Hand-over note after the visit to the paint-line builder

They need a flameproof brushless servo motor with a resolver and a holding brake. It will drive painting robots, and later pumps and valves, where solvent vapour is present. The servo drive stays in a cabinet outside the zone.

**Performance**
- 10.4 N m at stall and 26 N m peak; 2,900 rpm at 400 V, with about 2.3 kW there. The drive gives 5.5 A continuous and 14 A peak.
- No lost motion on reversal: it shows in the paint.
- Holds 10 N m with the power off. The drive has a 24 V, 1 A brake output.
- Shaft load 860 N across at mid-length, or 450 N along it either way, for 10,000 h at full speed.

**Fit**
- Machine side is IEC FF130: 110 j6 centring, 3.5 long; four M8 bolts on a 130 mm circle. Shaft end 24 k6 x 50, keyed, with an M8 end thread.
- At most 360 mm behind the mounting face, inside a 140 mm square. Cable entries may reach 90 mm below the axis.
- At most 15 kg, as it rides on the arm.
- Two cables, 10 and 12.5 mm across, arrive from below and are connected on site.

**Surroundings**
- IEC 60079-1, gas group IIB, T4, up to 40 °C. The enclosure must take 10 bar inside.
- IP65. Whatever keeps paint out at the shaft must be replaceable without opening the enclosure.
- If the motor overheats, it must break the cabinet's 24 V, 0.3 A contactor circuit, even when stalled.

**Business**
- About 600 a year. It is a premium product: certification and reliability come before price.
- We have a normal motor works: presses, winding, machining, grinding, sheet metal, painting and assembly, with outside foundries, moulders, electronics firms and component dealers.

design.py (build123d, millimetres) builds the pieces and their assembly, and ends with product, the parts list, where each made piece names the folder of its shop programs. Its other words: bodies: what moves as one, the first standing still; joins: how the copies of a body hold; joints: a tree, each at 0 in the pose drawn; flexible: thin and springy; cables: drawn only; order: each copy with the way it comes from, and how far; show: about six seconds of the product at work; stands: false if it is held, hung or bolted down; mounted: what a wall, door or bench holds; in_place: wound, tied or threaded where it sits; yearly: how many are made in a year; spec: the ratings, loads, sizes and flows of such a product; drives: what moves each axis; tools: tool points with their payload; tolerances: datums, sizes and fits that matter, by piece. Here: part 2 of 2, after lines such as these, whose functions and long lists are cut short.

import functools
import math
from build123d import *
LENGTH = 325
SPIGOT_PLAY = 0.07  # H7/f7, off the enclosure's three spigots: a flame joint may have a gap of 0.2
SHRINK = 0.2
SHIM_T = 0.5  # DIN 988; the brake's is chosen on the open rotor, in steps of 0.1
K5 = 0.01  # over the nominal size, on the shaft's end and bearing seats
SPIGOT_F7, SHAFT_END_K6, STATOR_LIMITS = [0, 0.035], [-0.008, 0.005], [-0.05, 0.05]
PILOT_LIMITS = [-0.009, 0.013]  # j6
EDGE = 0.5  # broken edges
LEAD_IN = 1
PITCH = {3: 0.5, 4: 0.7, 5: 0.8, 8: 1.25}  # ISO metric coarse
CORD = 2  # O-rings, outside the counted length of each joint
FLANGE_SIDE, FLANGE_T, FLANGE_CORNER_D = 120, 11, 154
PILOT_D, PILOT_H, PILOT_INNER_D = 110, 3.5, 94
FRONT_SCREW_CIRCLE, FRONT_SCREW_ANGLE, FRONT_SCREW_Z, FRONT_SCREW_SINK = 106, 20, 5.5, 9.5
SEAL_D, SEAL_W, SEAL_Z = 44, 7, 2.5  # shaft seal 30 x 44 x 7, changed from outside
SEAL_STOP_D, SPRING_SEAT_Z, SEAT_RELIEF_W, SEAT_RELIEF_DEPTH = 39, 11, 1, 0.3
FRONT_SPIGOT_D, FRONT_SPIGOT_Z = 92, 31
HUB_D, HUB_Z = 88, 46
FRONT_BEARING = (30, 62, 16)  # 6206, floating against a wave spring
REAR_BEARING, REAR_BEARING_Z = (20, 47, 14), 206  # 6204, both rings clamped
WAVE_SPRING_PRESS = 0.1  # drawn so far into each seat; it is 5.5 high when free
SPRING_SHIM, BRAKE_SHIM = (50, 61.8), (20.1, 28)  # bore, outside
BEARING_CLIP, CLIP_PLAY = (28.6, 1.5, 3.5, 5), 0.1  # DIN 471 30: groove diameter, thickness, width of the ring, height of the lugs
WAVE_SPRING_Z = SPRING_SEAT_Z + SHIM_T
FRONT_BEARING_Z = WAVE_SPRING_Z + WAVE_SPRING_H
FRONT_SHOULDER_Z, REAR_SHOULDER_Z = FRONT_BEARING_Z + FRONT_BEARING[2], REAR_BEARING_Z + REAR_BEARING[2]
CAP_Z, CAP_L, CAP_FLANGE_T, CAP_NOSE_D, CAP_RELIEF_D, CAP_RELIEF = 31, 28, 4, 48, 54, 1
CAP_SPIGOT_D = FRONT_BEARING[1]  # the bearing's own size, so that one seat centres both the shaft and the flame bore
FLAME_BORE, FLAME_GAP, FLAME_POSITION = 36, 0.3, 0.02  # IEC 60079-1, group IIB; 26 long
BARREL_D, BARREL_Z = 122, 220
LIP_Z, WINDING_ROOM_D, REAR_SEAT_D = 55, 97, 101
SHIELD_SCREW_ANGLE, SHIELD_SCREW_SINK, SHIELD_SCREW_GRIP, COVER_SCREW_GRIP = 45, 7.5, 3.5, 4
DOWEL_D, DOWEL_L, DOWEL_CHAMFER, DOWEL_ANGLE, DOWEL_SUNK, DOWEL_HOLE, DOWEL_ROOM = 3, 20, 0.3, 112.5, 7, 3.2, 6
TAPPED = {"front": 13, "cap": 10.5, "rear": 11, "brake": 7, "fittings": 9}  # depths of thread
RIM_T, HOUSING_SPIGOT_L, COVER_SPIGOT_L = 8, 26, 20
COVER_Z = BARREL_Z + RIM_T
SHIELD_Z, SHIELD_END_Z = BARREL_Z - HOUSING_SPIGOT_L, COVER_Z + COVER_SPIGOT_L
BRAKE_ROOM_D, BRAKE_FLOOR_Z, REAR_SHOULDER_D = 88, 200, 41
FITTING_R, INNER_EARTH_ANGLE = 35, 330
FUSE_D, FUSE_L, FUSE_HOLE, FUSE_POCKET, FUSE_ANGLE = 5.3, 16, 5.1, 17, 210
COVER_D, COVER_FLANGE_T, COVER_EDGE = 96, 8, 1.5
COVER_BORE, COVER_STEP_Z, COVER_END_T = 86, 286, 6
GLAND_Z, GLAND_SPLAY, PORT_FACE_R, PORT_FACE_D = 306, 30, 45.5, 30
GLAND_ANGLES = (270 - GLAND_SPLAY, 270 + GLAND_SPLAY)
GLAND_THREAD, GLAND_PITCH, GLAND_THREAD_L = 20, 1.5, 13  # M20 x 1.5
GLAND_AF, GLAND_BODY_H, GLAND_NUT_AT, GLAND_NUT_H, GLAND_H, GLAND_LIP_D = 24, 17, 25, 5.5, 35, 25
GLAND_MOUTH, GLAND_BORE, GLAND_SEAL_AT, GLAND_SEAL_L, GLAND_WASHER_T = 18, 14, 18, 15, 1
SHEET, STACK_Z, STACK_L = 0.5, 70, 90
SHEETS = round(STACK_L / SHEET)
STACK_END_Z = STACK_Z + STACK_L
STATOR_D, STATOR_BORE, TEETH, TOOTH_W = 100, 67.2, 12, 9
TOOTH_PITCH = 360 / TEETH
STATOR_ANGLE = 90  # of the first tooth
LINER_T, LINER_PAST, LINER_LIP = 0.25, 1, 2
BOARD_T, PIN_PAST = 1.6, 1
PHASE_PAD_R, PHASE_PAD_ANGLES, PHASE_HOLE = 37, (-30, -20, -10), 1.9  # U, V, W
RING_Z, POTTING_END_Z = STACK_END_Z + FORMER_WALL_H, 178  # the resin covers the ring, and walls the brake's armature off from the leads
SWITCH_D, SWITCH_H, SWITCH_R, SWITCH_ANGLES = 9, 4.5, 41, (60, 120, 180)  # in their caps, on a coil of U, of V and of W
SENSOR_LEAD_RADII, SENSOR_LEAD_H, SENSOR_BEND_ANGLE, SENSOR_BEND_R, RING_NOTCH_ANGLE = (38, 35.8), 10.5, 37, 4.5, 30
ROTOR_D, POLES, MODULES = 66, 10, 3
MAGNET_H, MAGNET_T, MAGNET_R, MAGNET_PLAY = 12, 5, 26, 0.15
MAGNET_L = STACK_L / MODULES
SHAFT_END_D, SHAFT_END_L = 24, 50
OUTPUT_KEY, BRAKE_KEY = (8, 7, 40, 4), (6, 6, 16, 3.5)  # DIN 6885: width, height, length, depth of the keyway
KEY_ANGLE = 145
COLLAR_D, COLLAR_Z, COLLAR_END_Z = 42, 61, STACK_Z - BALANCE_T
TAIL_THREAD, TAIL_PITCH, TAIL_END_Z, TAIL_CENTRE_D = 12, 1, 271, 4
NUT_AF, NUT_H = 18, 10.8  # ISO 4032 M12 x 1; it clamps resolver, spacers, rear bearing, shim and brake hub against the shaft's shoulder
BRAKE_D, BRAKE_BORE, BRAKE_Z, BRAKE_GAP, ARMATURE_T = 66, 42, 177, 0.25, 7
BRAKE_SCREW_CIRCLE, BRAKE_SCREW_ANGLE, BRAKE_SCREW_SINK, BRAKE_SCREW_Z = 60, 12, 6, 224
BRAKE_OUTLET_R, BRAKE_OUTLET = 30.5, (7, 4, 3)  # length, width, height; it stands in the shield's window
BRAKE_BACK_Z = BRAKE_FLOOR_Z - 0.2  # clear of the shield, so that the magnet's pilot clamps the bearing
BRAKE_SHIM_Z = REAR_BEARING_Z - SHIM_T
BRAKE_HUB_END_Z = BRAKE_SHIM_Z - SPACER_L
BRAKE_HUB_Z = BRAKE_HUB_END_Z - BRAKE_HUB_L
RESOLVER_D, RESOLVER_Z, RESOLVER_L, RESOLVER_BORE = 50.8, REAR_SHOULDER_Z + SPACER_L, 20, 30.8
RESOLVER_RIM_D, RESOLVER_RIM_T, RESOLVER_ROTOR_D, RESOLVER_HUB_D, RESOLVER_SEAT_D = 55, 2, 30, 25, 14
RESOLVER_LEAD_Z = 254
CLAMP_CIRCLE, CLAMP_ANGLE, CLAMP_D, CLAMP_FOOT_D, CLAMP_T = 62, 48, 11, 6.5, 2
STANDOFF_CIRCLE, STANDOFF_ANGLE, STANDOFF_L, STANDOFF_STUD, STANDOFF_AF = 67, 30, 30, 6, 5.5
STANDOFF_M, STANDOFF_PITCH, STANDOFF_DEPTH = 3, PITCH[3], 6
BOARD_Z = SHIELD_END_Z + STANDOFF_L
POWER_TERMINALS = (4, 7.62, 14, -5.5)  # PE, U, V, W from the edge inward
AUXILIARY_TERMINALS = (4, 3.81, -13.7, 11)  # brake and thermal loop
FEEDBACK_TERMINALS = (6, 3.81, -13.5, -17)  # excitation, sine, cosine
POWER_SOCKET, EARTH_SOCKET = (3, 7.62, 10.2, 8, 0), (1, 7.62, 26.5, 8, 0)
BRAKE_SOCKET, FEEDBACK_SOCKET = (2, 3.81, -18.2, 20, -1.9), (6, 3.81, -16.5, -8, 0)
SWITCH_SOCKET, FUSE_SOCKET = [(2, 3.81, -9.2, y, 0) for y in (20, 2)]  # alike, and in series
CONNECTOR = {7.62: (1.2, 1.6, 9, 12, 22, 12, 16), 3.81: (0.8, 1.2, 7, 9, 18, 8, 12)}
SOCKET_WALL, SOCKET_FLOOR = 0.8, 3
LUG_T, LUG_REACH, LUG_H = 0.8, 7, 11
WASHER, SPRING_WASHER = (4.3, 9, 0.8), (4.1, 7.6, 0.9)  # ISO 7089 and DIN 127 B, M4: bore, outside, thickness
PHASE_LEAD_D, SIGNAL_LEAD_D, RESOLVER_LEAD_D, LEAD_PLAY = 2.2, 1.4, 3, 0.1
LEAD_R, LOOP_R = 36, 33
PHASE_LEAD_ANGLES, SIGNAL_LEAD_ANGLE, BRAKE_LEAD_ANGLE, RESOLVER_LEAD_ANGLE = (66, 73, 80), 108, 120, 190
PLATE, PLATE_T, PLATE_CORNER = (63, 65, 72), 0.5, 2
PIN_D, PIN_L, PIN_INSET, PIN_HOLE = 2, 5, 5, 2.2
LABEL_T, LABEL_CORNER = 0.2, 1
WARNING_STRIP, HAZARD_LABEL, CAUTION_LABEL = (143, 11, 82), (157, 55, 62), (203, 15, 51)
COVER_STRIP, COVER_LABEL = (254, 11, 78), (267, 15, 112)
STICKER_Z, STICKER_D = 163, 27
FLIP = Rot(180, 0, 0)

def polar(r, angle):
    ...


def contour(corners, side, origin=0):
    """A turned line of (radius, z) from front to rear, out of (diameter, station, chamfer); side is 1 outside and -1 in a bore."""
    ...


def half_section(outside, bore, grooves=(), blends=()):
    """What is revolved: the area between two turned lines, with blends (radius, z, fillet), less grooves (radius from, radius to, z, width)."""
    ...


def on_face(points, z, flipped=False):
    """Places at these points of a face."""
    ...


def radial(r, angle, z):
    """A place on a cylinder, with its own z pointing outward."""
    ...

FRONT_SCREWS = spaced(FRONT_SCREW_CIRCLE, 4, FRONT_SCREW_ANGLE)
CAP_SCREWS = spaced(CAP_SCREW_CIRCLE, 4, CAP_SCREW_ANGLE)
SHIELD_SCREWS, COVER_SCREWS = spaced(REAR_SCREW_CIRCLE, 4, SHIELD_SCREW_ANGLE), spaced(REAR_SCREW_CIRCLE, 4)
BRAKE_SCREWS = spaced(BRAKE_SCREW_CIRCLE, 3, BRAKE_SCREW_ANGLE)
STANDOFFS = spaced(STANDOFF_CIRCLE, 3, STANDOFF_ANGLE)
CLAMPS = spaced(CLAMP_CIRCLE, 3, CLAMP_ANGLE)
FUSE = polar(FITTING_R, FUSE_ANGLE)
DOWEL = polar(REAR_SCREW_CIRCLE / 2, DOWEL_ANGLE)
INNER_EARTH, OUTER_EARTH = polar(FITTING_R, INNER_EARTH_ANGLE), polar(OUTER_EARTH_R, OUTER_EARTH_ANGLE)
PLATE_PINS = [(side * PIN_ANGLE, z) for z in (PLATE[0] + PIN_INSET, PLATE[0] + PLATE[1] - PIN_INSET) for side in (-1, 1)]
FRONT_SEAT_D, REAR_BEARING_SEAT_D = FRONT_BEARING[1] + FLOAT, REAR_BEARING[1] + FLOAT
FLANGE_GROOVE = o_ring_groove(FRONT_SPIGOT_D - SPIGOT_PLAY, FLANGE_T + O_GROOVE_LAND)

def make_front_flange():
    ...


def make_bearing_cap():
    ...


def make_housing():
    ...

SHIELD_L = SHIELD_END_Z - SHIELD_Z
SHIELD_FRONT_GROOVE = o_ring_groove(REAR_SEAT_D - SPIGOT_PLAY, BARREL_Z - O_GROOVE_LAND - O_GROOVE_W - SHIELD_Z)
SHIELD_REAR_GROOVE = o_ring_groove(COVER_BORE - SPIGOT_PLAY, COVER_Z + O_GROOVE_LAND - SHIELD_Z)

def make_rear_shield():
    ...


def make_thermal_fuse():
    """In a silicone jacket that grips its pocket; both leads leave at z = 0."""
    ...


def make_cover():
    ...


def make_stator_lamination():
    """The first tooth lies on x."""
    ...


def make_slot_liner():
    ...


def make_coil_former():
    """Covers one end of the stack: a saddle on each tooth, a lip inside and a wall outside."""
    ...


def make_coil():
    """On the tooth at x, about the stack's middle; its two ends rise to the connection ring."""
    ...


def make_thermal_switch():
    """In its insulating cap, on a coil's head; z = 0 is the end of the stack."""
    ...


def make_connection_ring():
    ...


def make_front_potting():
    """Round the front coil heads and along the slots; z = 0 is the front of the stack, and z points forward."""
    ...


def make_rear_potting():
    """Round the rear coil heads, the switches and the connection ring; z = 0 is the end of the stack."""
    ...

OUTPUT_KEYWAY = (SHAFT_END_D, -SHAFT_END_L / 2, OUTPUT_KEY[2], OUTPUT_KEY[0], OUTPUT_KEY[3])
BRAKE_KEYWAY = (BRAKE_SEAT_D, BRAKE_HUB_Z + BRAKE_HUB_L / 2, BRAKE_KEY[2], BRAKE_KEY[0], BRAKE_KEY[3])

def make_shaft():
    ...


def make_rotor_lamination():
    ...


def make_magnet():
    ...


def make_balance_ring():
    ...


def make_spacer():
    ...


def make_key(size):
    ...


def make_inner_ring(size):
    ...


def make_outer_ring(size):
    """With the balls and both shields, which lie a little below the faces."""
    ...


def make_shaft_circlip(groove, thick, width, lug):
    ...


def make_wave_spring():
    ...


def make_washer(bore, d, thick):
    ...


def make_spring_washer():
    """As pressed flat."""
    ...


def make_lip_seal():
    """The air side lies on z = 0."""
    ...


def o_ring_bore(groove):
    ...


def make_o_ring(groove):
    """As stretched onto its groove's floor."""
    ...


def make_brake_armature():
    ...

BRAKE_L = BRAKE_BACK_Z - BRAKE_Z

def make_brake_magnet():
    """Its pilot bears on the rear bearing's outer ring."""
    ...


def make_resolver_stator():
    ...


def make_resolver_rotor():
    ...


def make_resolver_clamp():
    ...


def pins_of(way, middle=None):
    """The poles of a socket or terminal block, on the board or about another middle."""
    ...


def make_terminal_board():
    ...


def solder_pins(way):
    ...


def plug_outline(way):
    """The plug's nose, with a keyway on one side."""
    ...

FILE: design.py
def make_socket(way):
    poles, pitch = way[:2]
    pin, _, width, height = CONNECTOR[pitch][:4]
    with BuildPart() as socket:
        Box(poles * pitch + SOCKET_WALL, width, height, align=(Align.CENTER, Align.CENTER, Align.MIN))
        extrude(Pos(0, 0, SOCKET_FLOOR) * plug_outline(way), amount=height, mode=Mode.SUBTRACT)
        with BuildSketch():
            with Locations(*pins_of(way, (0, 0))):
                Circle(pin / 2)
        extrude(amount=height - 1)
        add(solder_pins(way))
    return socket.part


def make_plug(way):
    poles, pitch = way[:2]
    pin, _, width, socket_h, height = CONNECTOR[pitch][:5]
    with BuildPart() as plug:
        extrude(Pos(0, 0, SOCKET_FLOOR) * plug_outline(way), amount=socket_h - SOCKET_FLOOR)
        with BuildSketch(Plane.XY.offset(socket_h)):
            RectangleRounded(poles * pitch + SOCKET_WALL, width, SOCKET_WALL)
        extrude(amount=height - socket_h)
        with Locations(*on_face(pins_of(way, (0, 0)), SOCKET_FLOOR, flipped=True)):
            Hole(pin / 2, socket_h - SOCKET_FLOOR)
        with Locations(*on_face(pins_of(way, (0, 0)), height)):
            Hole(pitch / 4, 4)
    return plug.part


def make_terminal_block(way):
    """Spring cages, wired from above."""
    poles, pitch = way[:2]
    width, height = CONNECTOR[pitch][5:]
    with BuildPart() as block:
        Box(poles * pitch, width, height, align=(Align.CENTER, Align.CENTER, Align.MIN))
        chamfer(block.edges().filter_by(Axis.X).group_by(Axis.Z)[-1], EDGE)
        with BuildSketch(Plane.XY.offset(height)):
            with Locations(*pins_of(way, (0, -width / 6))):
                Circle(pitch / 3)
            with Locations(*pins_of(way, (0, width / 3.5))):
                Rectangle(0.6 * pitch, width / 6)  # for the screwdriver that opens the cage
        extrude(amount=-height / 2, mode=Mode.SUBTRACT)
        add(solder_pins(way))
    return block.part


def make_standoff():
    up, down = (Align.CENTER, Align.CENTER, Align.MIN), (Align.CENTER, Align.CENTER, Align.MAX)
    with BuildPart() as standoff:
        Cylinder(0.59 * STANDOFF_AF, STANDOFF_L, align=up)
        chamfer(standoff.edges().filter_by(GeomType.CIRCLE), 0.08 * STANDOFF_AF)  # turned ends, which cut the hexagon's corners
        with BuildSketch():
            RegularPolygon(STANDOFF_AF / 2, 6, major_radius=False, rotation=30)
        extrude(amount=STANDOFF_L, mode=Mode.INTERSECT)
        with Locations((0, 0, STANDOFF_L)):
            Cylinder(STANDOFF_M / 2, STANDOFF_DEPTH, align=down, mode=Mode.SUBTRACT)  # female thread, at its major diameter
        Cylinder(STANDOFF_M / 2 - 0.65 * STANDOFF_PITCH, 1.5 * STANDOFF_PITCH, align=down)  # undercut
        with Locations((0, 0, -1.5 * STANDOFF_PITCH)):
            Cylinder(STANDOFF_M / 2, STANDOFF_STUD - 1.5 * STANDOFF_PITCH, align=down)  # stud
        chamfer(standoff.edges().group_by(Axis.Z)[0], 0.6 * STANDOFF_PITCH)
    return standoff.part


def make_earth_lug():
    """A ring terminal whose barrel stands up."""
    with BuildPart() as lug:
        with BuildSketch():
            Circle(4)
            with Locations((0, LUG_REACH / 2)):
                SlotCenterToCenter(LUG_REACH, 4.4, rotation=90)
            Circle(4.3 / 2, mode=Mode.SUBTRACT)
        extrude(amount=LUG_T)
        with Locations((0, LUG_REACH, LUG_T)):
            Cylinder(2, LUG_H - LUG_T, align=(Align.CENTER, Align.CENTER, Align.MIN))
        with Locations((0, LUG_REACH, LUG_H)):
            Hole(PHASE_LEAD_D / 2, LUG_H / 2)
    return lug.part


def hexagon(across, bore, height):
    """With chamfered corners, on z = 0."""
    corners = across / math.cos(math.radians(30))
    drop = (corners - across) / 2 * math.tan(math.radians(30))
    with BuildPart() as nut:
        revolve(half_section([(across / 2, 0), (corners / 2, drop), (corners / 2, height - drop), (across / 2, height)], [(bore / 2, 0), (bore / 2, height)]), Axis.Z)
        with BuildSketch():
            RegularPolygon(across / 2 - 0.01, 6, major_radius=False)
        extrude(amount=height, mode=Mode.INTERSECT)
    return nut.part


def make_gland():
    """Body, pressure nut and bell mouth; z = 0 bears on the washer."""
    nut_top = GLAND_NUT_AT + GLAND_NUT_H
    outside = contour([
        (GLAND_THREAD, -GLAND_THREAD_L, LEAD_IN), (GLAND_THREAD, 0), (GLAND_AF - 1, 0), (GLAND_AF - 1, GLAND_BODY_H + 3, EDGE),
        (GLAND_THREAD + 1, GLAND_BODY_H + 3), (GLAND_THREAD + 1, nut_top + 1.5), (GLAND_LIP_D, GLAND_H - 1), (GLAND_LIP_D, GLAND_H)], 1)
    bore = contour([(GLAND_BORE, -GLAND_THREAD_L), (GLAND_BORE, GLAND_SEAL_AT), (GLAND_MOUTH, GLAND_SEAL_AT), (GLAND_MOUTH, GLAND_H, LEAD_IN)], -1)
    with BuildPart() as gland:
        revolve(half_section(outside, bore), Axis.Z)
        add(hexagon(GLAND_AF, GLAND_THREAD, GLAND_BODY_H))
        with Locations(Pos(0, 0, GLAND_NUT_AT) * Rot(0, 0, 30)):
            add(hexagon(GLAND_AF, GLAND_THREAD, GLAND_NUT_H))
    return gland.part


def make_gland_seal():
    """The ring that grips the cable, shut by a skin until the installer pierces it."""
    with BuildPart() as seal:
        Cylinder(GLAND_MOUTH / 2, GLAND_SEAL_L, align=(Align.CENTER, Align.CENTER, Align.MIN))
        with Locations((0, 0, GLAND_SEAL_L)):
            Hole(GLAND_MOUTH / 3, GLAND_SEAL_L - 1)
    return seal.part


# ---------------------------------------------------------------- screws, plate and labels

SCREW_HEADS = {3: (5.5, 2.5), 4: (7, 3), 5: (8.5, 4)}  # ISO 4762: head, hexagon key


def make_screw(size, length):
    head, key = SCREW_HEADS[size]
    outside = contour([(size, -length, 0.12 * size), (size, 0), (head, 0), (head, size, 0.1 * size)], 1)
    with BuildPart() as screw:
        revolve(half_section(outside, [(0, -length), (0, size)]), Axis.Z)
        with BuildSketch(Plane.XY.offset(size)):
            RegularPolygon(key / 2, 6, major_radius=False)
        extrude(amount=-0.55 * size, mode=Mode.SUBTRACT)
    return screw.part


def make_dowel():
    with BuildPart() as dowel:
        revolve(half_section(contour([(DOWEL_D, 0, DOWEL_CHAMFER), (DOWEL_D, DOWEL_L, DOWEL_CHAMFER)], 1), [(0, 0), (0, DOWEL_L)]), Axis.Z)
    return dowel.part


def make_plate_pin():
    head_d, head_h = 3.6, 1.3
    with BuildPart() as pin:
        Cylinder(head_d / 2, head_h, align=(Align.CENTER, Align.CENTER, Align.MIN))
        fillet(pin.edges().sort_by(Axis.Z)[-1], head_h - 0.1)
        Cylinder(PIN_D / 2, PIN_L, align=(Align.CENTER, Align.CENTER, Align.MAX))
    return pin.part


def wrapped(d, width, length, thick, corner):
    """A rectangle laid on a cylinder, with its middle on x."""
    span = math.degrees(length / (d / 2))
    with BuildPart() as sheet:
        with BuildSketch(Plane.XZ.rotated((0, 0, -span / 2))):
            with Locations((d / 2, 0)):
                Rectangle(thick, width, align=Align.MIN)
        revolve(axis=Axis.Z, revolution_arc=span)
        fillet(sheet.edges().sort_by(SortBy.LENGTH)[:4], corner)
    return sheet.part


def make_rating_plate():
    with BuildPart() as plate:
        add(wrapped(BARREL_D, *PLATE[1:], PLATE_T, PLATE_CORNER))
        with Locations(*[radial(BARREL_D / 2, angle, z - PLATE[0]) for angle, z in PLATE_PINS]):
            Hole(PIN_HOLE / 2, PIN_L)
    return plate.part


def make_warning_strip():
    return wrapped(BARREL_D, *WARNING_STRIP[1:], LABEL_T, LABEL_CORNER)


def make_hazard_label():
    return wrapped(BARREL_D, *HAZARD_LABEL[1:], LABEL_T, LABEL_CORNER)


def make_caution_label():
    return wrapped(BARREL_D, *CAUTION_LABEL[1:], LABEL_T, LABEL_CORNER)


def make_cover_strip():
    return wrapped(COVER_D, *COVER_STRIP[1:], LABEL_T, LABEL_CORNER)


def make_cover_label():
    return wrapped(COVER_D, *COVER_LABEL[1:], LABEL_T, LABEL_CORNER)


def make_round_sticker():
    with BuildPart() as sticker:
        add(Pos(0, 0, -STICKER_D) * wrapped(BARREL_D, 2 * STICKER_D, 2 * STICKER_D, LABEL_T, LABEL_CORNER))
        with BuildSketch(Plane.YZ):
            Circle(STICKER_D / 2)
        extrude(amount=BARREL_D, mode=Mode.INTERSECT)
    return sticker.part


# ---------------------------------------------------------------- assembly

AXIS_HEIGHT = sum(polar(r, angle)[1] for r, angle in ((PORT_FACE_R + GLAND_WASHER_T + GLAND_H, 90 - GLAND_SPLAY), (GLAND_LIP_D / 2, GLAND_SPLAY)))
MOTOR = Plane((0, 0, AXIS_HEIGHT), x_dir=(0, -1, 0), z_dir=(-1, 0, 0)).location
BOARD_TOP_Z = BOARD_Z + BOARD_T


def at(z, angle=0):
    return MOTOR * Pos(0, 0, z) * Rot(0, 0, angle)


def each(points, z, flipped=False):
    return [MOTOR * place for place in on_face(points, z, flipped)]


def in_keyway(keyway):
    d, z, _, _, depth = keyway
    return at(0, KEY_ANGLE) * radial(d / 2 - depth, 0, z)


def in_groove(groove, origin):
    return at(origin + groove[2] + groove[3] / 2)


def on_board(way):
    return MOTOR * Pos(*way[2:4], BOARD_TOP_Z)


def in_ports(height):
    return [MOTOR * radial(PORT_FACE_R + height, angle, GLAND_Z) for angle in GLAND_ANGLES]


if __name__ == "__main__":
    stator_lamination, rotor_lamination, magnet = make_stator_lamination(), make_rotor_lamination(), make_magnet()
    liner, former, coil, switch = make_slot_liner(), make_coil_former(), make_coil(), make_thermal_switch()
    balance_ring, clamp, standoff, pin = make_balance_ring(), make_resolver_clamp(), make_standoff(), make_plate_pin()
    gland, gland_seal, gland_washer = make_gland(), make_gland_seal(), make_washer(GLAND_THREAD + 0.2, GLAND_AF + 2, GLAND_WASHER_T)
    m3x6, m3x10, m3x30, m4x8, m4x12 = make_screw(3, 6), make_screw(3, 10), make_screw(3, 30), make_screw(4, 8), make_screw(4, 12)
    m4x20, m5x16, spring_washer, spacer = make_screw(4, 20), make_screw(5, 16), make_spring_washer(), make_spacer()
    thermal_socket, thermal_plug = make_socket(SWITCH_SOCKET), make_plug(SWITCH_SOCKET)
    cover_back = COVER_Z + COVER_FLANGE_T
    earth_seats = [MOTOR * Pos(*INNER_EARTH, SHIELD_END_Z + LUG_T), MOTOR * Pos(*OUTER_EARTH, cover_back + WASHER[2])]
    assembly = Compound(children=[
        at(0) * make_front_flange(),  # Front flange-1
        at(FLANGE_T) * make_housing(),  # Housing-1
        at(SHIELD_Z) * make_rear_shield(),  # Rear shield-1
        at(COVER_Z) * make_cover(),  # Cover-1
        at(CAP_Z) * make_bearing_cap(),  # Bearing cap-1
        *[at(STACK_Z + k * SHEET, STATOR_ANGLE) * stator_lamination for k in range(SHEETS)],  # Stator lamination
        *[at(STACK_Z - LINER_PAST, STATOR_ANGLE + (k + 0.5) * TOOTH_PITCH) * liner for k in range(TEETH)],  # Slot liner
        at(STACK_Z, STATOR_ANGLE) * FLIP * former,  # Coil former-1
        at(STACK_END_Z, STATOR_ANGLE) * former,  # Coil former-2
        *[at(STACK_Z + STACK_L / 2, STATOR_ANGLE + k * TOOTH_PITCH) * coil for k in range(TEETH)],  # Coil
        *[at(STACK_END_Z, STATOR_ANGLE + a) * switch for a in SWITCH_ANGLES],  # Thermal switch
        at(RING_Z, STATOR_ANGLE) * make_connection_ring(),  # Connection ring-1
        at(STACK_Z, STATOR_ANGLE) * FLIP * make_front_potting(),  # Front potting-1
        at(STACK_END_Z, STATOR_ANGLE) * make_rear_potting(),  # Rear potting-1
        MOTOR * Pos(*FUSE, SHIELD_END_Z) * make_thermal_fuse(),  # Thermal fuse-1
        at(0, KEY_ANGLE) * make_shaft(),  # Shaft-1
        *[at(STACK_Z + k * SHEET, KEY_ANGLE) * rotor_lamination for k in range(SHEETS)],  # Rotor lamination
        *[at(STACK_Z + m * MAGNET_L, KEY_ANGLE + 360 * k / POLES) * Pos(MAGNET_R, 0) * magnet for m in range(MODULES) for k in range(POLES)],  # Magnet
        *[at(z) * balance_ring for z in (COLLAR_END_Z, STACK_END_Z)],  # Balance ring
        in_keyway(OUTPUT_KEYWAY) * make_key(OUTPUT_KEY),  # Output key-1
        in_keyway(BRAKE_KEYWAY) * make_key(BRAKE_KEY),  # Brake key-1
        at(FRONT_BEARING_Z) * make_inner_ring(FRONT_BEARING),  # Front bearing inner ring-1
        at(FRONT_BEARING_Z) * make_outer_ring(FRONT_BEARING),  # Front bearing outer ring-1
        at(REAR_BEARING_Z) * make_inner_ring(REAR_BEARING),  # Rear bearing inner ring-1
        at(REAR_BEARING_Z) * make_outer_ring(REAR_BEARING),  # Rear bearing outer ring-1
        at(FRONT_BEARING_Z - BEARING_CLIP[1]) * make_shaft_circlip(*BEARING_CLIP),  # Bearing circlip-1
        at(SPRING_SEAT_Z) * make_washer(*SPRING_SHIM, SHIM_T),  # Spring shim-1
        at(WAVE_SPRING_Z - WAVE_SPRING_PRESS) * make_wave_spring(),  # Wave spring-1
        *[at(z) * spacer for z in (BRAKE_HUB_END_Z, REAR_SHOULDER_Z)],  # Spacer
        at(BRAKE_SHIM_Z) * make_washer(*BRAKE_SHIM, SHIM_T),  # Brake shim-1
        at(SEAL_Z) * make_lip_seal(),  # Lip seal-1
        in_groove(FLANGE_GROOVE, 0) * make_o_ring(FLANGE_GROOVE),  # Flange O-ring-1
        in_groove(SHIELD_FRONT_GROOVE, SHIELD_Z) * make_o_ring(SHIELD_FRONT_GROOVE),  # Shield O-ring-1
        in_groove(SHIELD_REAR_GROOVE, SHIELD_Z) * make_o_ring(SHIELD_REAR_GROOVE),  # Cover O-ring-1
        at(BRAKE_HUB_Z, KEY_ANGLE) * make_brake_armature(),  # Brake armature-1
        at(BRAKE_Z) * make_brake_magnet(),  # Brake magnet-1
        at(RESOLVER_Z) * make_resolver_rotor(),  # Resolver rotor-1
        at(RESOLVER_Z) * make_resolver_stator(),  # Resolver stator-1
        at(RESOLVER_Z + RESOLVER_L) * hexagon(NUT_AF, TAIL_THREAD, NUT_H),  # Resolver nut-1
        *[place * clamp for place in each(CLAMPS, SHIELD_END_Z + RESOLVER_RIM_T)],  # Resolver clamp
        *[place * m3x10 for place in each(CLAMPS, SHIELD_END_Z + RESOLVER_RIM_T + CLAMP_T)],  # Clamp screw
        *[place * standoff for place in each(STANDOFFS, SHIELD_END_Z)],  # Standoff
        at(BOARD_Z) * make_terminal_board(),  # Terminal board-1
        *[place * m3x6 for place in each(STANDOFFS, BOARD_TOP_Z)],  # Board screw
        on_board(POWER_SOCKET) * make_socket(POWER_SOCKET),  # Power socket-1
        on_board(POWER_SOCKET) * make_plug(POWER_SOCKET),  # Power plug-1
        on_board(EARTH_SOCKET) * make_socket(EARTH_SOCKET),  # Earth socket-1
        on_board(EARTH_SOCKET) * make_plug(EARTH_SOCKET),  # Earth plug-1
        on_board(BRAKE_SOCKET) * make_socket(BRAKE_SOCKET),  # Brake socket-1
        on_board(BRAKE_SOCKET) * make_plug(BRAKE_SOCKET),  # Brake plug-1
        *[on_board(way) * thermal_socket for way in (SWITCH_SOCKET, FUSE_SOCKET)],  # Thermal socket
        *[on_board(way) * thermal_plug for way in (SWITCH_SOCKET, FUSE_SOCKET)],  # Thermal plug
        on_board(FEEDBACK_SOCKET) * make_socket(FEEDBACK_SOCKET),  # Feedback socket-1
        on_board(FEEDBACK_SOCKET) * make_plug(FEEDBACK_SOCKET),  # Feedback plug-1
        on_board(POWER_TERMINALS) * make_terminal_block(POWER_TERMINALS),  # Power terminals-1
        on_board(AUXILIARY_TERMINALS) * make_terminal_block(AUXILIARY_TERMINALS),  # Auxiliary terminals-1
        on_board(FEEDBACK_TERMINALS) * make_terminal_block(FEEDBACK_TERMINALS),  # Feedback terminals-1
        at(SHIELD_END_Z, INNER_EARTH_ANGLE) * Pos(FITTING_R, 0) * make_earth_lug(),  # Earth lug-1
        MOTOR * Pos(*OUTER_EARTH, cover_back) * make_washer(*WASHER),  # Earth washer-1
        *[seat * spring_washer for seat in earth_seats],  # Spring washer
        *[seat * Pos(0, 0, SPRING_WASHER[2]) * m4x8 for seat in earth_seats],  # Earth screw
        *[place * m5x16 for place in each(FRONT_SCREWS, FRONT_SCREW_Z, flipped=True)],  # Flange screw
        *[place * m4x12 for place in each(CAP_SCREWS, HUB_Z + CAP_FLANGE_T)],  # Cap screw
        *[place * m4x12 for place in each(SHIELD_SCREWS, BARREL_Z + SHIELD_SCREW_GRIP)],  # Shield screw
        *[place * m3x30 for place in each(BRAKE_SCREWS, BRAKE_SCREW_Z)],  # Brake screw
        *[place * m4x20 for place in each(COVER_SCREWS, COVER_Z + COVER_SCREW_GRIP)],  # Cover screw
        MOTOR * Pos(*DOWEL, BARREL_Z - DOWEL_SUNK) * make_dowel(),  # Dowel-1
        *[place * gland_washer for place in in_ports(0)],  # Gland washer
        *[place * gland for place in in_ports(GLAND_WASHER_T)],  # Cable gland
        *[place * gland_seal for place in in_ports(GLAND_WASHER_T + GLAND_SEAL_AT)],  # Gland seal
        at(PLATE[0]) * make_rating_plate(),  # Rating plate-1
        *[MOTOR * radial(BARREL_D / 2 + PLATE_T, angle, z) * pin for angle, z in PLATE_PINS],  # Plate pin
        at(STICKER_Z) * make_round_sticker(),  # Round sticker-1
        at(CAUTION_LABEL[0]) * make_caution_label(),  # Caution label-1
        at(WARNING_STRIP[0], 270) * make_warning_strip(),  # Warning strip-1
        at(HAZARD_LABEL[0], 270) * make_hazard_label(),  # Hazard label-1
        at(COVER_STRIP[0], 270) * make_cover_strip(),  # Cover strip-1
        at(COVER_LABEL[0], 270) * make_cover_label(),  # Cover label-1
    ])


def world(x, y, z):
    return [-z, -x, AXIS_HEIGHT + y]


def outward(angle):
    x, y = polar(1, angle)
    return [0, -x, y]


REARWARD, FORWARD, DOWN = [-1, 0, 0], [1, 0, 0], [0, 0, -1]
LOOP_Z = BOARD_TOP_Z + CONNECTOR[POWER_SOCKET[1]][4]


def copies(name, count):
    return [f"{name}-{k + 1}" for k in range(count)]


def put(names, way, travel):
    return {"put": [names] if isinstance(names, str) else names, "from": way, "travel": travel}


def rearward_at(point, z):
    return ["frame", world(*point, z), REARWARD]


def arch(a, b, z):
    """Half a circle from a over to b."""
    span = math.dist(a, b)
    top = world((a[0] + b[0]) / 2, (a[1] + b[1]) / 2, z + span / 2)
    return [rearward_at(a, z), ["frame", top, [0, (a[0] - b[0]) / span, (b[1] - a[1]) / span]], ["frame", world(*b, z), FORWARD]]


def lead(d, finish, start, angle, pole, way, r=LEAD_R):
    """A lead that rises past the terminal board's edge, leans in and loops over into a pole of its plug."""
    end = ["frame", world(*pole, BOARD_TOP_Z + CONNECTOR[way[1]][4] - 3), FORWARD]
    return {"d": d, "finish": finish, "through": [*start, rearward_at(polar(r, angle), BOARD_TOP_Z), *arch(polar(LOOP_R, angle), pole, LOOP_Z), end]}


def through_window(r, angle):
    return [rearward_at(polar(r, angle), z) for z in (BRAKE_FLOOR_Z, SHIELD_END_Z)]


def from_ring(pad_angle):
    return [rearward_at(polar(PHASE_PAD_R, STATOR_ANGLE + pad_angle), z) for z in (RING_Z + BOARD_T, POTTING_END_Z)]


def over_coils(r, first, last):
    """Backward round the rear coil heads, between two angles from the first tooth."""
    steps = math.ceil((first - last) / (TOOTH_PITCH / 2))
    angles = [STATOR_ANGLE + first + (last - first) * k / steps for k in range(steps + 1)]
    return [["frame", world(*polar(r, a), STACK_END_Z + SENSOR_LEAD_H), outward(a - 90)] for a in angles]


def beside(r, angle, across):
    """A point that lies so far across the radius at that angle."""
    return polar(math.hypot(r, across), angle + math.degrees(math.atan2(across, r)))


def from_switch(r, first):
    """Over the coil heads, up through the ring's notch and through the shield's window."""
    riser = beside(r, STATOR_ANGLE + SENSOR_BEND_ANGLE, -SENSOR_BEND_R)
    rising = [rearward_at(riser, z) for z in (STACK_END_Z + SENSOR_LEAD_H + SENSOR_BEND_R, POTTING_END_Z)]
    return [*over_coils(r, first, SENSOR_BEND_ANGLE), *rising, *through_window(r, SIGNAL_LEAD_ANGLE)]


def pair_at(r, angle):
    """The angles of two thin leads side by side."""
    return [angle + side * math.degrees(0.6 * SIGNAL_LEAD_D / r) for side in (1, -1)]


CHAIN_R = SENSOR_LEAD_RADII[0]
SWITCH_SIDE = math.degrees(math.acos((CHAIN_R**2 + SWITCH_R**2 - SWITCH_D**2 / 4) / (2 * CHAIN_R * SWITCH_R)))  # where a lead leaves the cap
EARTH_BARREL = beside(FITTING_R, INNER_EARTH_ANGLE, LUG_REACH)
EARTH_LEAD_ANGLE = INNER_EARTH_ANGLE + math.degrees(math.atan2(LUG_REACH, FITTING_R))
STATOR_SHEETS, ROTOR_SHEETS = copies("Stator lamination", SHEETS), copies("Rotor lamination", SHEETS)
MAGNETS, COILS, LINERS = copies("Magnet", MODULES * POLES), copies("Coil", TEETH), copies("Slot liner", TEETH)
SWITCHES = copies("Thermal switch", len(SWITCH_ANGLES))
PLUGS = ["Power plug-1", "Earth plug-1", "Brake plug-1", *copies("Thermal plug", 2), "Feedback plug-1"]
ON_BOARD = [*[plug.replace("plug", "socket") for plug in PLUGS], "Power terminals-1", "Auxiliary terminals-1", "Feedback terminals-1"]
PER_MODULE = SHEETS // MODULES
ALUMINIUM, BLACK = "aluminium 6061-T6", "#141414 paint"
YELLOW, PALE, RESIN = "#e6c800 plastic", "#c4c4bc plastic", "#a5642a plastic"
BRAKE = "permanent-magnet holding brake 12 N m, 24 V 18 W, bore 22"
RESOLVER = "frameless resolver size 21, 2 poles, ratio 0.5, bore 14"
GLAND = "Ex d IIB cable gland M20 x 1.5, nickel-plated brass, cable 9 to 14"
FRONT_BALLS = "deep-groove ball bearing 6206-2Z C3, 30 x 62 x 16"

product = {
    "name": "Flameproof brushless servo motor, 120 flange, 10.4 N m",
    "yearly": 600,
    "pieces": {
        "Front flange": {"folder": "front_flange", "material": ALUMINIUM, "finish": "aluminium"},
        "Housing": {"folder": "housing", "material": ALUMINIUM, "finish": BLACK, "inside": "aluminium"},
        "Rear shield": {"folder": "rear_shield", "material": ALUMINIUM, "finish": BLACK},
        "Cover": {"folder": "cover", "material": ALUMINIUM, "finish": BLACK},
        "Bearing cap": {"folder": "bearing_cap", "material": "brass C360", "finish": "brass"},
        "Stator lamination": {"folder": "stator_lamination", "material": "electrical steel M400-50A", "finish": "grey steel"},
        "Rotor lamination": {"folder": "rotor_lamination", "material": "electrical steel M400-50A", "finish": "grey steel"},
        # the film is faced with aramid paper, for class F
        "Slot liner": {"folder": "slot_liner", "material": "PET", "finish": "#efe8d0 plastic", "flexible": True},
        "Coil former": {"folder": "coil_former", "material": "PBT-GF30 V0", "finish": "#e4dcc4 plastic"},
        "Connection ring": {"folder": "connection_ring", "material": "FR4", "finish": "green"},
        "Terminal board": {"folder": "terminal_board", "material": "FR4", "finish": "green"},
        "Shaft": {"folder": "shaft", "material": "steel C45", "finish": "bright steel"},
        "Balance ring": {"folder": "balance_ring", "material": "brass C360", "finish": "brass"},
        "Spacer": {"folder": "spacer", "material": "mild steel S235", "finish": "blackened steel"},
        "Resolver clamp": {"folder": "resolver_clamp", "material": "stainless steel 303", "finish": "stainless steel"},
        "Rating plate": {"folder": "rating_plate", "material": "aluminium 1050-H14", "finish": "#bdbdb5 paint"},
        "Round sticker": {"folder": "round_sticker", "material": "PET", "finish": YELLOW},
        "Caution label": {"folder": "caution_label", "material": "PET", "finish": PALE},
        "Warning strip": {"folder": "warning_strip", "material": "PET", "finish": YELLOW},
        "Hazard label": {"folder": "hazard_label", "material": "PET", "finish": YELLOW},
        "Cover strip": {"folder": "cover_strip", "material": "PET", "finish": YELLOW},
        "Cover label": {"folder": "cover_label", "material": "PET", "finish": PALE},
        # 9.5 m of wire, wound on the tooth and drawn as one body
        "Coil": {"bought": "enamelled copper winding wire 0.85, class 200, 43 turns", "material": "copper", "finish": "copper", "grams": 49},
        # one pour, drawn as two bodies and without the resin between the wires
        "Front potting": {"bought": "filled epoxy potting resin, class F, 64 ml", "material": "epoxy", "finish": RESIN, "grams": 103},
        "Rear potting": {"bought": "filled epoxy potting resin, class F, 46 ml", "material": "epoxy", "finish": RESIN, "grams": 74},
        "Thermal switch": {"bought": "bimetal thermal switch 125 C, opens when hot, 250 V 2.5 A, cap and leads with reinforced insulation 3.75 kV",
                           "finish": "white plastic", "grams": 1.5},
        "Thermal fuse": {"bought": "thermal fuse 130 C, 250 V 2 A, in a silicone jacket, with leads", "material": "silicone", "finish": "white rubber", "grams": 1},
        "Magnet": {"bought": "NdFeB block magnet N42SH 30 x 12 x 5, nickel-plated", "material": "neodymium", "finish": "nickel", "grams": 13.5},
        "Output key": {"bought": "parallel key DIN6885 A 8 x 7 x 40, steel C45", "material": "steel C45", "finish": "bright steel", "grams": 16.8},
        "Brake key": {"bought": "parallel key DIN6885 A 6 x 6 x 16, steel C45", "material": "steel C45", "finish": "bright steel", "grams": 4.1},
        "Front bearing inner ring": {"bought": FRONT_BALLS, "material": "bearing steel 100Cr6", "finish": "bright steel", "grams": 60},
        "Front bearing outer ring": {"bought": FRONT_BALLS, "material": "bearing steel 100Cr6", "finish": "bright steel", "grams": 140},
        "Rear bearing inner ring": {"bought": "BEARING 6204"},
        "Rear bearing outer ring": {"bought": "BEARING 6204"},
        "Bearing circlip": {"bought": "shaft circlip DIN 471 30 x 1.5, groove 28.6 x 1.6", "material": "spring steel", "finish": "blackened spring steel", "grams": 3.2, "flexible": True},
        "Wave spring": {"bought": "wave spring washer for bearing 6206, 61.6 x 52.3 x 0.7, free height 5.5, 120 N", "material": "spring steel", "finish": "bright steel", "grams": 4.6, "flexible": True},
        "Spring shim": {"bought": "shim ring 50 x 62 x 0.5, steel, DIN 988", "material": "steel DC01", "finish": "bright steel", "grams": 4},
        "Brake shim": {"bought": "shim ring 20 x 28 x 0.5, steel, DIN 988", "material": "steel DC01", "finish": "bright steel", "grams": 1.2},
        "Lip seal": {"bought": "rotary shaft seal 30 x 44 x 7, type A, FKM", "material": "rubber FKM", "finish": "black rubber", "grams": 13},
        "Flange O-ring": {"bought": f"ORING {o_ring_bore(FLANGE_GROOVE)}x{CORD}", "material": "rubber FKM"},
        "Shield O-ring": {"bought": f"ORING {o_ring_bore(SHIELD_FRONT_GROOVE)}x{CORD}", "material": "rubber FKM"},
        "Cover O-ring": {"bought": f"ORING {o_ring_bore(SHIELD_REAR_GROOVE)}x{CORD}", "material": "rubber FKM"},
        "Brake armature": {"bought": BRAKE, "material": "steel", "finish": "bright steel", "grams": 140},
        "Brake magnet": {"bought": BRAKE, "material": "steel", "finish": "zinc steel", "grams": 320,
                         "threads": [{"male": False, "d": 3, "pitch": PITCH[3], "from": [*hole, BRAKE_L], "to": [*hole, BRAKE_L - TAPPED["brake"]]} for hole in BRAKE_SCREWS]},
        "Resolver rotor": {"bought": RESOLVER, "material": "steel", "finish": "copper", "grams": 65},
        "Resolver stator": {"bought": RESOLVER, "material": "steel", "finish": "stainless steel", "grams": 140},
        "Resolver nut": {"bought": "ISO4032 M12x1"},
        "Standoff": {"bought": "male-female hexagon standoff M3 x 30 + 6, 5.5 across flats, brass", "material": "brass", "finish": "brass", "grams": 6.68,
                     "threads": [{"male": True, "d": STANDOFF_M, "pitch": STANDOFF_PITCH, "from": [0, 0, -1.5 * STANDOFF_PITCH], "to": [0, 0, -STANDOFF_STUD]},
                                 {"male": False, "d": STANDOFF_M, "pitch": STANDOFF_PITCH, "from": [0, 0, STANDOFF_L], "to": [0, 0, STANDOFF_L - STANDOFF_DEPTH]}]},
        "Power socket": {"bought": "PCB header 7.62 mm, 3 poles, keyed, latching, 630 V 16 A", "material": "PA6", "finish": "green plastic", "grams": 2.3},
        "Power plug": {"bought": "crimp plug 7.62 mm, 3 poles, keyed, latching, 630 V 16 A", "material": "PA6", "finish": "green plastic", "grams": 4.5},
        "Earth socket": {"bought": "PCB header 7.62 mm, 1 pole, keyed, latching, 630 V 16 A", "material": "PA6", "finish": "green plastic", "grams": 0.8},
        "Earth plug": {"bought": "crimp plug 7.62 mm, 1 pole, keyed, latching, 630 V 16 A", "material": "PA6", "finish": "green plastic", "grams": 1.5},

        "Power terminals": {"bought": "spring-cage PCB terminal block 7.62 mm, 4 poles, 630 V 24 A", "material": "PA6", "finish": "grey plastic", "grams": 10},
        "Brake socket": {"bought": "PCB header 3.81 mm, 2 poles, keyed B, latching, 160 V 8 A", "material": "PA6", "finish": "green plastic", "grams": 0.5},
        "Brake plug": {"bought": "crimp plug 3.81 mm, 2 poles, keyed B, latching, 160 V 8 A", "material": "PA6", "finish": "green plastic", "grams": 1},
        "Thermal socket": {"bought": "PCB header 3.81 mm, 2 poles, keyed A, latching, 160 V 8 A", "material": "PA6", "finish": "green plastic", "grams": 0.5},
        "Thermal plug": {"bought": "crimp plug 3.81 mm, 2 poles, keyed A, latching, 160 V 8 A", "material": "PA6", "finish": "green plastic", "grams": 1},
        "Auxiliary terminals": {"bought": "spring-cage PCB terminal block 3.81 mm, 4 poles, 160 V 8 A", "material": "PA6", "finish": "grey plastic", "grams": 3},
        "Feedback socket": {"bought": "PCB header 3.81 mm, 6 poles, keyed, latching, 160 V 8 A", "material": "PA6", "finish": "green plastic", "grams": 1.5},
        "Feedback plug": {"bought": "crimp plug 3.81 mm, 6 poles, keyed, latching, 160 V 8 A", "material": "PA6", "finish": "green plastic", "grams": 3},
        "Feedback terminals": {"bought": "spring-cage PCB terminal block 3.81 mm, 6 poles, 160 V 8 A", "material": "PA6", "finish": "grey plastic", "grams": 4.5},
        "Earth lug": {"bought": "crimp ring terminal M4, 90 degrees, 1.5 mm2", "material": "copper", "finish": "tin", "grams": 1.2},
        "Earth screw": {"bought": "ISO4762 M4x8", "finish": "blackened steel"},
        "Earth washer": {"bought": "ISO7089 M4"},
        "Spring washer": {"bought": "spring lock washer M4, DIN 127 B, 4.1 x 7.6 x 0.9", "material": "spring steel", "finish": "zinc steel", "grams": 0.2},
        # these screws, the standoffs and the resolver's nut go in with a thread-locker that hand tools undo
        "Flange screw": {"bought": "ISO4762 M5x16", "finish": "zinc steel"},
        "Cap screw": {"bought": "ISO4762 M4x12"},
        "Shield screw": {"bought": "ISO4762 M4x12"},
        "Brake screw": {"bought": "ISO4762 M3x30"},
        "Cover screw": {"bought": "ISO4762 M4x20", "finish": "blackened steel"},
        "Clamp screw": {"bought": "ISO4762 M3x10"},
        "Board screw": {"bought": "ISO4762 M3x6"},
        "Dowel": {"bought": "ISO2338 3x20"},
        "Plate pin": {"bought": "grooved pin 2 x 5, round head, steel, ISO 8746", "material": "steel", "finish": "zinc steel", "grams": 0.2},
        # body, pressure nut and cable clamp are drawn as one
        "Cable gland": {"bought": GLAND, "material": "brass", "finish": "nickel", "grams": 75,
                        "threads": [{"male": True, "d": GLAND_THREAD, "pitch": GLAND_PITCH, "from": [0, 0, 0], "to": [0, 0, -GLAND_THREAD_L]}]},
        "Gland seal": {"bought": GLAND, "material": "rubber EPDM", "finish": "black rubber", "grams": 3},
        "Gland washer": {"bought": "sealing washer M20, polyamide", "material": "PA6", "finish": "black plastic", "grams": 0.3},
    },
    "bodies": {
        "frame": ["Front flange-1", "Housing-1"],
        "rotor": ["Shaft-1", *ROTOR_SHEETS, *MAGNETS, *copies("Balance ring", 2), "Output key-1", "Brake key-1", "Front bearing inner ring-1",
                  "Rear bearing inner ring-1", "Bearing circlip-1", "Brake armature-1", "Brake shim-1", *copies("Spacer", 2), "Resolver rotor-1", "Resolver nut-1"],
    },
    "joins": [
        # both stacks are bonded sheet to sheet; the stator's is shrunk into the housing, the rotor's is keyed and bonded to the shaft
        *[[a, b, "glue"] for stack in (STATOR_SHEETS, ROTOR_SHEETS) for a, b in zip(stack, stack[1:])],
        *[[sheet, "Housing-1", "press"] for sheet in STATOR_SHEETS],
        *[[sheet, "Shaft-1", "glue"] for sheet in ROTOR_SHEETS],
        *[[liner, coil, "glue"] for liner, coil in zip(LINERS, COILS)],  # by the potting resin
        # a magnet is glued along its whole pocket; one sheet of its module is named
        *[[magnet, ROTOR_SHEETS[k // POLES * PER_MODULE + PER_MODULE // 2], "glue"] for k, magnet in enumerate(MAGNETS)],
        *[[ring, "Shaft-1", "press"] for ring in (*copies("Balance ring", 2), "Front bearing inner ring-1", "Rear bearing inner ring-1")],
        ["Output key-1", "Shaft-1", "press"], ["Brake key-1", "Shaft-1", "press"],
        *[[coil, "Connection ring-1", "solder"] for coil in COILS],
        *[[f"{end} potting-1", other, "glue"] for k, end in enumerate(("Front", "Rear")) for other in ("Housing-1", f"Coil former-{k + 1}", *COILS)],
        *[["Rear potting-1", other, "glue"] for other in ("Connection ring-1", *SWITCHES)],
        *[[part, "Terminal board-1", "solder"] for part in ON_BOARD],
        *[[plug, socket, "press"] for plug, socket in zip(PLUGS, ON_BOARD)],  # held by their contacts and a latch that is not drawn
        ["Thermal fuse-1", "Rear shield-1", "press"],
        ["Lip seal-1", "Front flange-1", "press"], ["Dowel-1", "Housing-1", "press"],
        *[[pin, "Housing-1", "press"] for pin in copies("Plate pin", len(PLATE_PINS))],
        *[[f"{label}-1", "Housing-1", "glue"] for label in ("Round sticker", "Caution label", "Warning strip", "Hazard label")],
        *[[f"{label}-1", "Cover-1", "glue"] for label in ("Cover strip", "Cover label")],
    ],
    "joints": [{"name": "shaft", "type": "hinge", "on": "frame", "moves": "rotor", "at": world(0, 0, FRONT_BEARING_Z), "axis": FORWARD}],
    # 10.4 N m holds at stall and falls to about 7.5 at full speed; the brake holds 12
    "drives": [{"joint": "shaft", "by": ["Coil-1", "Magnet-1"], "rated": 10.4, "peak": 26, "speed": 2900 * 6, "brake": True}],
    "tools": [{"on": "Shaft-1", "at": world(0, 0, -SHAFT_END_L / 2), "payload_kg": 860 / 9.81}],
    # The servo drive, its fuses and its contactor stand in a cabinet; the installer's two cables come in by the glands, which grip them,
    # and end on the terminal blocks.
    # Drive's bridge, 3 x 400 V, 5.5 A (14 A peak): power terminals, power plug, three leads of 1.5 mm2, connection ring, coils in star.
    # Earth: power terminals, earth plug, green-yellow lead of 1.5 mm2, inner earth screw; with the plug out, the board's track and one standoff.
    # A second earth screw is outside. The seats of both, the standoffs' seats and all joint faces are free of paint.
    # Drive's brake output, 24 V 0.75 A: auxiliary terminals, suppressor diode, brake plug, two leads, brake coil.
    # Contactor's coil circuit, 24 V 0.3 A: stop button in the cabinet, auxiliary terminals, one thermal plug to the three switches,
    # the other to the thermal fuse, and back; if one of them opens, the drive loses its supply and the brake shuts.
    # Drive's resolver input, 7 V at 8 kHz, 60 mA: feedback terminals, feedback plug, three twisted pairs in one sleeve.
    "cables": [
        *[lead(PHASE_LEAD_D, f"{colour} plastic", [*from_ring(pad), *through_window(LEAD_R, angle)], angle, pole, POWER_SOCKET)
          for colour, pad, angle, pole in zip(("black", "white", "red"), PHASE_PAD_ANGLES, PHASE_LEAD_ANGLES, pins_of(POWER_SOCKET)[::-1])],
        lead(PHASE_LEAD_D, "#8fb020 plastic", [rearward_at(EARTH_BARREL, SHIELD_END_Z + LUG_H - 3)], EARTH_LEAD_ANGLE, *pins_of(EARTH_SOCKET), EARTH_SOCKET),
        *[lead(SIGNAL_LEAD_D, "yellow plastic", from_switch(r, first), angle, pole, SWITCH_SOCKET, r)
          for r, first, angle, pole in zip(SENSOR_LEAD_RADII, (SWITCH_ANGLES[0] - SWITCH_SIDE, SWITCH_ANGLES[-1]), pair_at(LOOP_R, SIGNAL_LEAD_ANGLE), pins_of(SWITCH_SOCKET))],
        *[{"d": SIGNAL_LEAD_D, "finish": "yellow plastic", "through": over_coils(CHAIN_R, b - SWITCH_SIDE, a + SWITCH_SIDE)} for a, b in zip(SWITCH_ANGLES, SWITCH_ANGLES[1:])],
        *[lead(SIGNAL_LEAD_D, "yellow plastic", [rearward_at(polar(FITTING_R, angle), SHIELD_END_Z)], angle, pole, FUSE_SOCKET)
          for angle, pole in zip(pair_at(LOOP_R, FUSE_ANGLE), pins_of(FUSE_SOCKET)[::-1])],
        *[lead(SIGNAL_LEAD_D, f"{colour} plastic", [rearward_at(polar(BRAKE_OUTLET_R, outlet), z) for z in (BRAKE_BACK_Z + BRAKE_OUTLET[2], SHIELD_END_Z)], angle, pole, BRAKE_SOCKET)
          for colour, outlet, angle, pole in zip(("blue", "red"), pair_at(BRAKE_OUTLET_R, SIGNAL_LEAD_ANGLE), pair_at(LOOP_R, BRAKE_LEAD_ANGLE), pins_of(BRAKE_SOCKET))],
        # its six cores fan out to the six poles
        lead(RESOLVER_LEAD_D, "grey plastic", [["frame", world(*polar(RESOLVER_D / 2, RESOLVER_LEAD_ANGLE), RESOLVER_LEAD_Z), outward(RESOLVER_LEAD_ANGLE)],
                                               rearward_at(polar(LEAD_R, RESOLVER_LEAD_ANGLE), RESOLVER_LEAD_Z + LEAD_R - RESOLVER_D / 2)],
             RESOLVER_LEAD_ANGLE, pins_of(FEEDBACK_SOCKET)[3], FEEDBACK_SOCKET),
    ],
    "order": [
        {"put": ["Housing-1"]},
        {"group": "stator", "steps": [
            {"put": STATOR_SHEETS[:1]},
            *[put(sheet, REARWARD, 5) for sheet in STATOR_SHEETS[1:]],
            put(LINERS, REARWARD, 95),
            put("Coil former-1", FORWARD, 10),
            put("Coil former-2", REARWARD, 10),
            {"put": COILS, "in_place": "wound"},
            put(SWITCHES, REARWARD, 15),
            put("Connection ring-1", REARWARD, 10),
        ]},
        put("@stator", REARWARD, 170),
        *[{"put": [f"{end} potting-1"], "in_place": "poured"} for end in ("Front", "Rear")],
        put("Dowel-1", REARWARD, 10),
        {"group": "drive end", "steps": [
            {"put": ["Front flange-1"]},
            put("Flange O-ring-1", REARWARD, 40),
            put("Spring shim-1", REARWARD, 40),
            put("Wave spring-1", REARWARD, 40),
            {"group": "rotor", "steps": [
                {"put": ["Shaft-1"]},
                put("Balance ring-1", REARWARD, 210),
                # each module is bonded into a pack on a stacking pin, takes its magnets, and goes on as one
                *[step for m in range(MODULES) for step in (
                    {"group": f"module {m + 1}", "steps": [
                        {"put": [ROTOR_SHEETS[m * PER_MODULE]]},
                        *[put(sheet, REARWARD, 5) for sheet in ROTOR_SHEETS[m * PER_MODULE + 1:(m + 1) * PER_MODULE]],
                        put(MAGNETS[m * POLES:(m + 1) * POLES], REARWARD, 35)]},
                    put(f"@module {m + 1}", REARWARD, 205))],
                put("Balance ring-2", REARWARD, 115),
                put("Brake key-1", outward(KEY_ANGLE), 30),
                put(["Brake armature-1", "Brake magnet-1"], REARWARD, 110),
                put("Spacer-1", REARWARD, 90),
                # with the brake shut, the shim is chosen to stand one gap above the magnet's pilot
                put("Brake shim-1", REARWARD, 70),
                put(["Rear bearing inner ring-1", "Rear bearing outer ring-1"], REARWARD, 70),
                put("Bearing cap-1", FORWARD, 115),
                put(["Front bearing inner ring-1", "Front bearing outer ring-1"], FORWARD, 85),
                put("Bearing circlip-1", FORWARD, 70),
            ]},
            put("@rotor", REARWARD, 100),
            put(copies("Cap screw", 4), REARWARD, 180),
        ]},
        # a fixture holds the shaft between its centres, clear of the teeth, until flange and shield are home; the shield waits on its rear quill
        put("@drive end", FORWARD, 265),
        put(copies("Flange screw", 4), FORWARD, 30),
        {"group": "shield", "steps": [
            {"put": ["Rear shield-1"]},
            put("Shield O-ring-1", FORWARD, 30),
            put("Cover O-ring-1", REARWARD, 20),
        ]},
        # the plugs of winding, switches and brake go through the window first
        put("@shield", REARWARD, 100),
        put(copies("Shield screw", 4), REARWARD, 40),
        put(copies("Brake screw", 3), REARWARD, 60),
        put("Spacer-2", REARWARD, 55),
        put("Resolver rotor-1", REARWARD, 35),
        put("Resolver nut-1", REARWARD, 15),
        put("Resolver stator-1", REARWARD, 35),
        put(copies("Resolver clamp", 3), REARWARD, 20),
        put(copies("Clamp screw", 3), REARWARD, 25),
        put("Earth lug-1", REARWARD, 20),
        put("Spring washer-1", REARWARD, 25),
        put("Earth screw-1", REARWARD, 30),
        put("Thermal fuse-1", REARWARD, 25),
        put(copies("Standoff", 3), REARWARD, 25),
        {"group": "board", "steps": [
            {"put": ["Terminal board-1"]},
            *[put(part, REARWARD, 20) for part in ON_BOARD],
        ]},
        put("@board", REARWARD, 15),
        put(copies("Board screw", 3), REARWARD, 25),
        *[put(plug, REARWARD, 25) for plug in PLUGS],
        put("Cover-1", REARWARD, 90),
        put(copies("Cover screw", 4), REARWARD, 120),
        put("Earth washer-1", REARWARD, 95),
        put("Spring washer-2", REARWARD, 95),
        put("Earth screw-2", REARWARD, 100),
        *[step for k, angle in enumerate(GLAND_ANGLES, 1) for step in (
            put(f"Gland washer-{k}", outward(angle), 10), put([f"Cable gland-{k}", f"Gland seal-{k}"], outward(angle), 25))],
        put(["Rating plate-1", "Round sticker-1", "Caution label-1"], outward(0), 15),
        *[put(f"Plate pin-{k}", outward(angle), 10) for k, (angle, _) in enumerate(PLATE_PINS, 1)],
        put(["Warning strip-1", "Hazard label-1", "Cover strip-1", "Cover label-1"], DOWN, 40),
        put("Lip seal-1", FORWARD, 65),
        put("Output key-1", outward(KEY_ANGLE), 15),
    ],
    "show": [{"move": {"shaft": -180}, "seconds": 1.2}, {"move": {"shaft": 900}, "seconds": 3, "steady": True}, {"move": {"shaft": 360}, "seconds": 1.8}],
    # the flame paths and the fits that centre the shaft in them, the faces that the machine takes, and the stator's shrink fit
    "tolerances": {
        "Bearing cap": {"features": [{"at": [CAP_SPIGOT_D / 2, 0, (HUB_Z - CAP_Z) / 2], "size": "h6"},
                                     {"at": [FLAME_BORE / 2, 0, CAP_L / 2], "size": "H7", "position": FLAME_POSITION, "ra": 1.6}]},
        "Shaft": {"features": [{"at": [-(FLAME_BORE - FLAME_GAP) / 2, 0, CAP_Z + CAP_L / 2], "size": "h5", "ra": 0.8},
                               {"at": [-(SHAFT_END_D + K5) / 2, 0, -SHAFT_END_L / 2], "size": SHAFT_END_K6}]},
        "Front flange": {"features": [{"at": [FRONT_SEAT_D / 2, 0, CAP_Z], "size": "H6"},
                                      {"at": [(FRONT_SPIGOT_D - SPIGOT_PLAY) / 2, 0, FRONT_SPIGOT_Z - 2 * LEAD_IN], "size": SPIGOT_F7},
                                      {"at": [PILOT_D / 2, 0, -PILOT_H / 2], "size": PILOT_LIMITS}]},
        "Rear shield": {"features": [{"at": [(REAR_SEAT_D - SPIGOT_PLAY) / 2, 0, HOUSING_SPIGOT_L / 2], "size": SPIGOT_F7},
                                     {"at": [(COVER_BORE - SPIGOT_PLAY) / 2, 0, SHIELD_L - COVER_SPIGOT_L / 2], "size": SPIGOT_F7}]},
        "Stator lamination": {"features": [{"at": [*polar((STATOR_D + SHRINK) / 2, TOOTH_PITCH), SHEET / 2], "size": STATOR_LIMITS}]},
    },
    "stands": False,
    "mounted": ["Front flange-1"],
    "spec": {
        "grams": 13500, "size": [LENGTH + SHAFT_END_L, None, None], "mates": [["Front flange-1", "PCD 130"]],
        "volts": 400, "watts": 2300, "ip": 65,  # the watts are an estimate of the shaft's power at full speed
        "loads": [{"on": "Shaft-1", "newtons": 860, "way": DOWN, "at": world(0, 0, -SHAFT_END_L / 2)},
                  {"joint": "shaft", "newton_metres": 26}, {"in": "Housing-1", "bar": 10}, {"in": "Cover-1", "bar": 10}],
    },
}
